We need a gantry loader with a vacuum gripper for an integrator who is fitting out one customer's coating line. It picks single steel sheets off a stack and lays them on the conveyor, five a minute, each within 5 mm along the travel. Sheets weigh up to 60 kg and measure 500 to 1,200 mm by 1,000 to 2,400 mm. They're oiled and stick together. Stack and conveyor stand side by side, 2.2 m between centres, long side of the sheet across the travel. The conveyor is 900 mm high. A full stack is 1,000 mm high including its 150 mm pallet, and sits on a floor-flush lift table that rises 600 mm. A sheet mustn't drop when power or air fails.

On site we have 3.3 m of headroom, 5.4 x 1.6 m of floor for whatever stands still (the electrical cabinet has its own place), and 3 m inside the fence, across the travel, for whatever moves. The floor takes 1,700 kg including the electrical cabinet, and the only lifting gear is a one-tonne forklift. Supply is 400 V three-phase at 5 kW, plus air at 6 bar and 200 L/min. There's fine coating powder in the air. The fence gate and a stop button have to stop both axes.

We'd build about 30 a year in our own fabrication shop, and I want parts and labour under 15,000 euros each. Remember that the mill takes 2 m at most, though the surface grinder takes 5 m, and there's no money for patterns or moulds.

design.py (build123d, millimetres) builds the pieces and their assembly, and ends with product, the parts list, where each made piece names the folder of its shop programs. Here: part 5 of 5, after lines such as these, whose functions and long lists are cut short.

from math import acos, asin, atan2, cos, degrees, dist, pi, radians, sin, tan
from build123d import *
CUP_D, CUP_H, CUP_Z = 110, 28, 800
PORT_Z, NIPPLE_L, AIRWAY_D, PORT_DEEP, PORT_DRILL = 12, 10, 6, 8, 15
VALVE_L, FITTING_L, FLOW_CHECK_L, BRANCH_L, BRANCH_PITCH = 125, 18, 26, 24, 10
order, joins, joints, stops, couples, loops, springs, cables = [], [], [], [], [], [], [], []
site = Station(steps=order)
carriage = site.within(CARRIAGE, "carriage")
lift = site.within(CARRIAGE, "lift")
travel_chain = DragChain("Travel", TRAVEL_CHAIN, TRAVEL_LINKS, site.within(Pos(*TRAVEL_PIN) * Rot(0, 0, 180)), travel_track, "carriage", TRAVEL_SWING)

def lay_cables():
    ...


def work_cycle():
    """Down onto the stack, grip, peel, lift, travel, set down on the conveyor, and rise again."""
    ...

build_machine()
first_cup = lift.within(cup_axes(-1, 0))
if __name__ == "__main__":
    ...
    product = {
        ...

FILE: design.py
        # The lips come down to 475: the pallet stands on the line's lift table, which brings the lowest sheets up to them
        "tools": [{"on": "Middle profile-1", "at": lift.point(0, 0, CUP_Z), "payload_kg": 60}],
        # All rails come from the cabinet, which holds the main switch, breakers and fuses, through the base connector.
        # Earth: base connector -> earth wire -> drive legs -> earth wire -> bridge; one through the chain to the carriage; each motor by the earth core of its cable.
        # 400 V 16 A: 10 A breaker -> servo drive, 4.5 A and 10 A peak -> servo power and brake, 4 x 1.5 + 2 x 0.5; 10 A breaker -> inverter, 4.9 A and 7.5 A peak -> lift power, 4 x 2.5.
        #   Each drive has a braking resistor.
        # 24 V 0.9 A: 2 A fuse, brake relay -> the shielded pair in servo power and brake -> servo brake.
        # 180 V DC 0.3 A: 1 A fuse, brake relay and rectifier -> lift brake, which also carries the motor's thermistors.
        # 5 V 0.3 A from each drive: servo encoder and lift encoder, shielded pairs.
        # 24 V, 4 A fuse, with the fieldbus: bridge bus -> I/O module -> two slow-down and two limit switches of the travel;
        #   carriage bus -> I/O module -> the lift's home switch and two limit switches, cam switch, slack switch;
        #   gripper bus -> I/O module -> two ejectors with their vacuum switches, four reed switches, sheet sensor.
        # 24 V, 1 A fuse, through the safety relay: its own pair in the carriage and gripper bus -> the I/O module's switched port -> cylinder valve.
        # 24 V 0.5 A, PLC inputs: pressure switch; two stack sensors, by their own sockets.
        # Stop circuit, two channels, category 1: stop button -> safety relay. Both drives brake at once, the loaded carriage (350 kg) in 0.23 m;
        #   after 0.4 s the relay takes their torque away and drops both brakes. In a power cut the servo brake alone stops it in 0.31 m.
        #   The cylinder valve falls to its middle and vents both cylinders. The ejectors suck without power. Without air their check valves keep the vacuum only until the cups have leaked, so each circuit still needs a reservoir.
        #   The loader works inside the line's fence, whose gate opens the same relay
        # Ends of stroke: past a slow-down switch the travel is ramped to 250 mm/s, and stops 18 after the limit switch, of the 35 before the buffers.
        #   The cam switch holds the lift to 150 mm/s from 170 before each end; it then stops 16 after the limit switch, of 20.
        #   The travel buffers also take the 445 J of a full-speed overrun, rotor included, with the blocks still on the rails.
        # Air, 6 bar 200 L/min: shut-off valve and filter regulator -> air hose -> valve base -> cylinder valve -> a Y on each outlet -> both cylinders;
        #   valve base -> each ejector -> its manifold -> six flow checks -> three cups of each row. The lift motor's fan sits on its shaft.
        "cables": lay_cables(),
        "order": order,
        "show": work_cycle(),
        "carries": [{"on": ["Long profile-1", "Long profile-2"], "newtons": 710}],  # 60 kg at 2 m/s2
        "stands": False,
        "mounted": [f"Foot plate-{k}" for k in (1, 2, 3, 4)],  # anchored to the floor
        "spec": {"grams": 1500000,
                 "volts": 400, "watts": 5000,
                 "flows": [{"of": "air", "bar": 0.5, "bore": 5, "in": first_cup.point(0, 0, 15.5 - CUP_H), "out": first_cup.point(0, VALVE_L, PORT_Z)}]},  # 0.5 bar of vacuum
    }
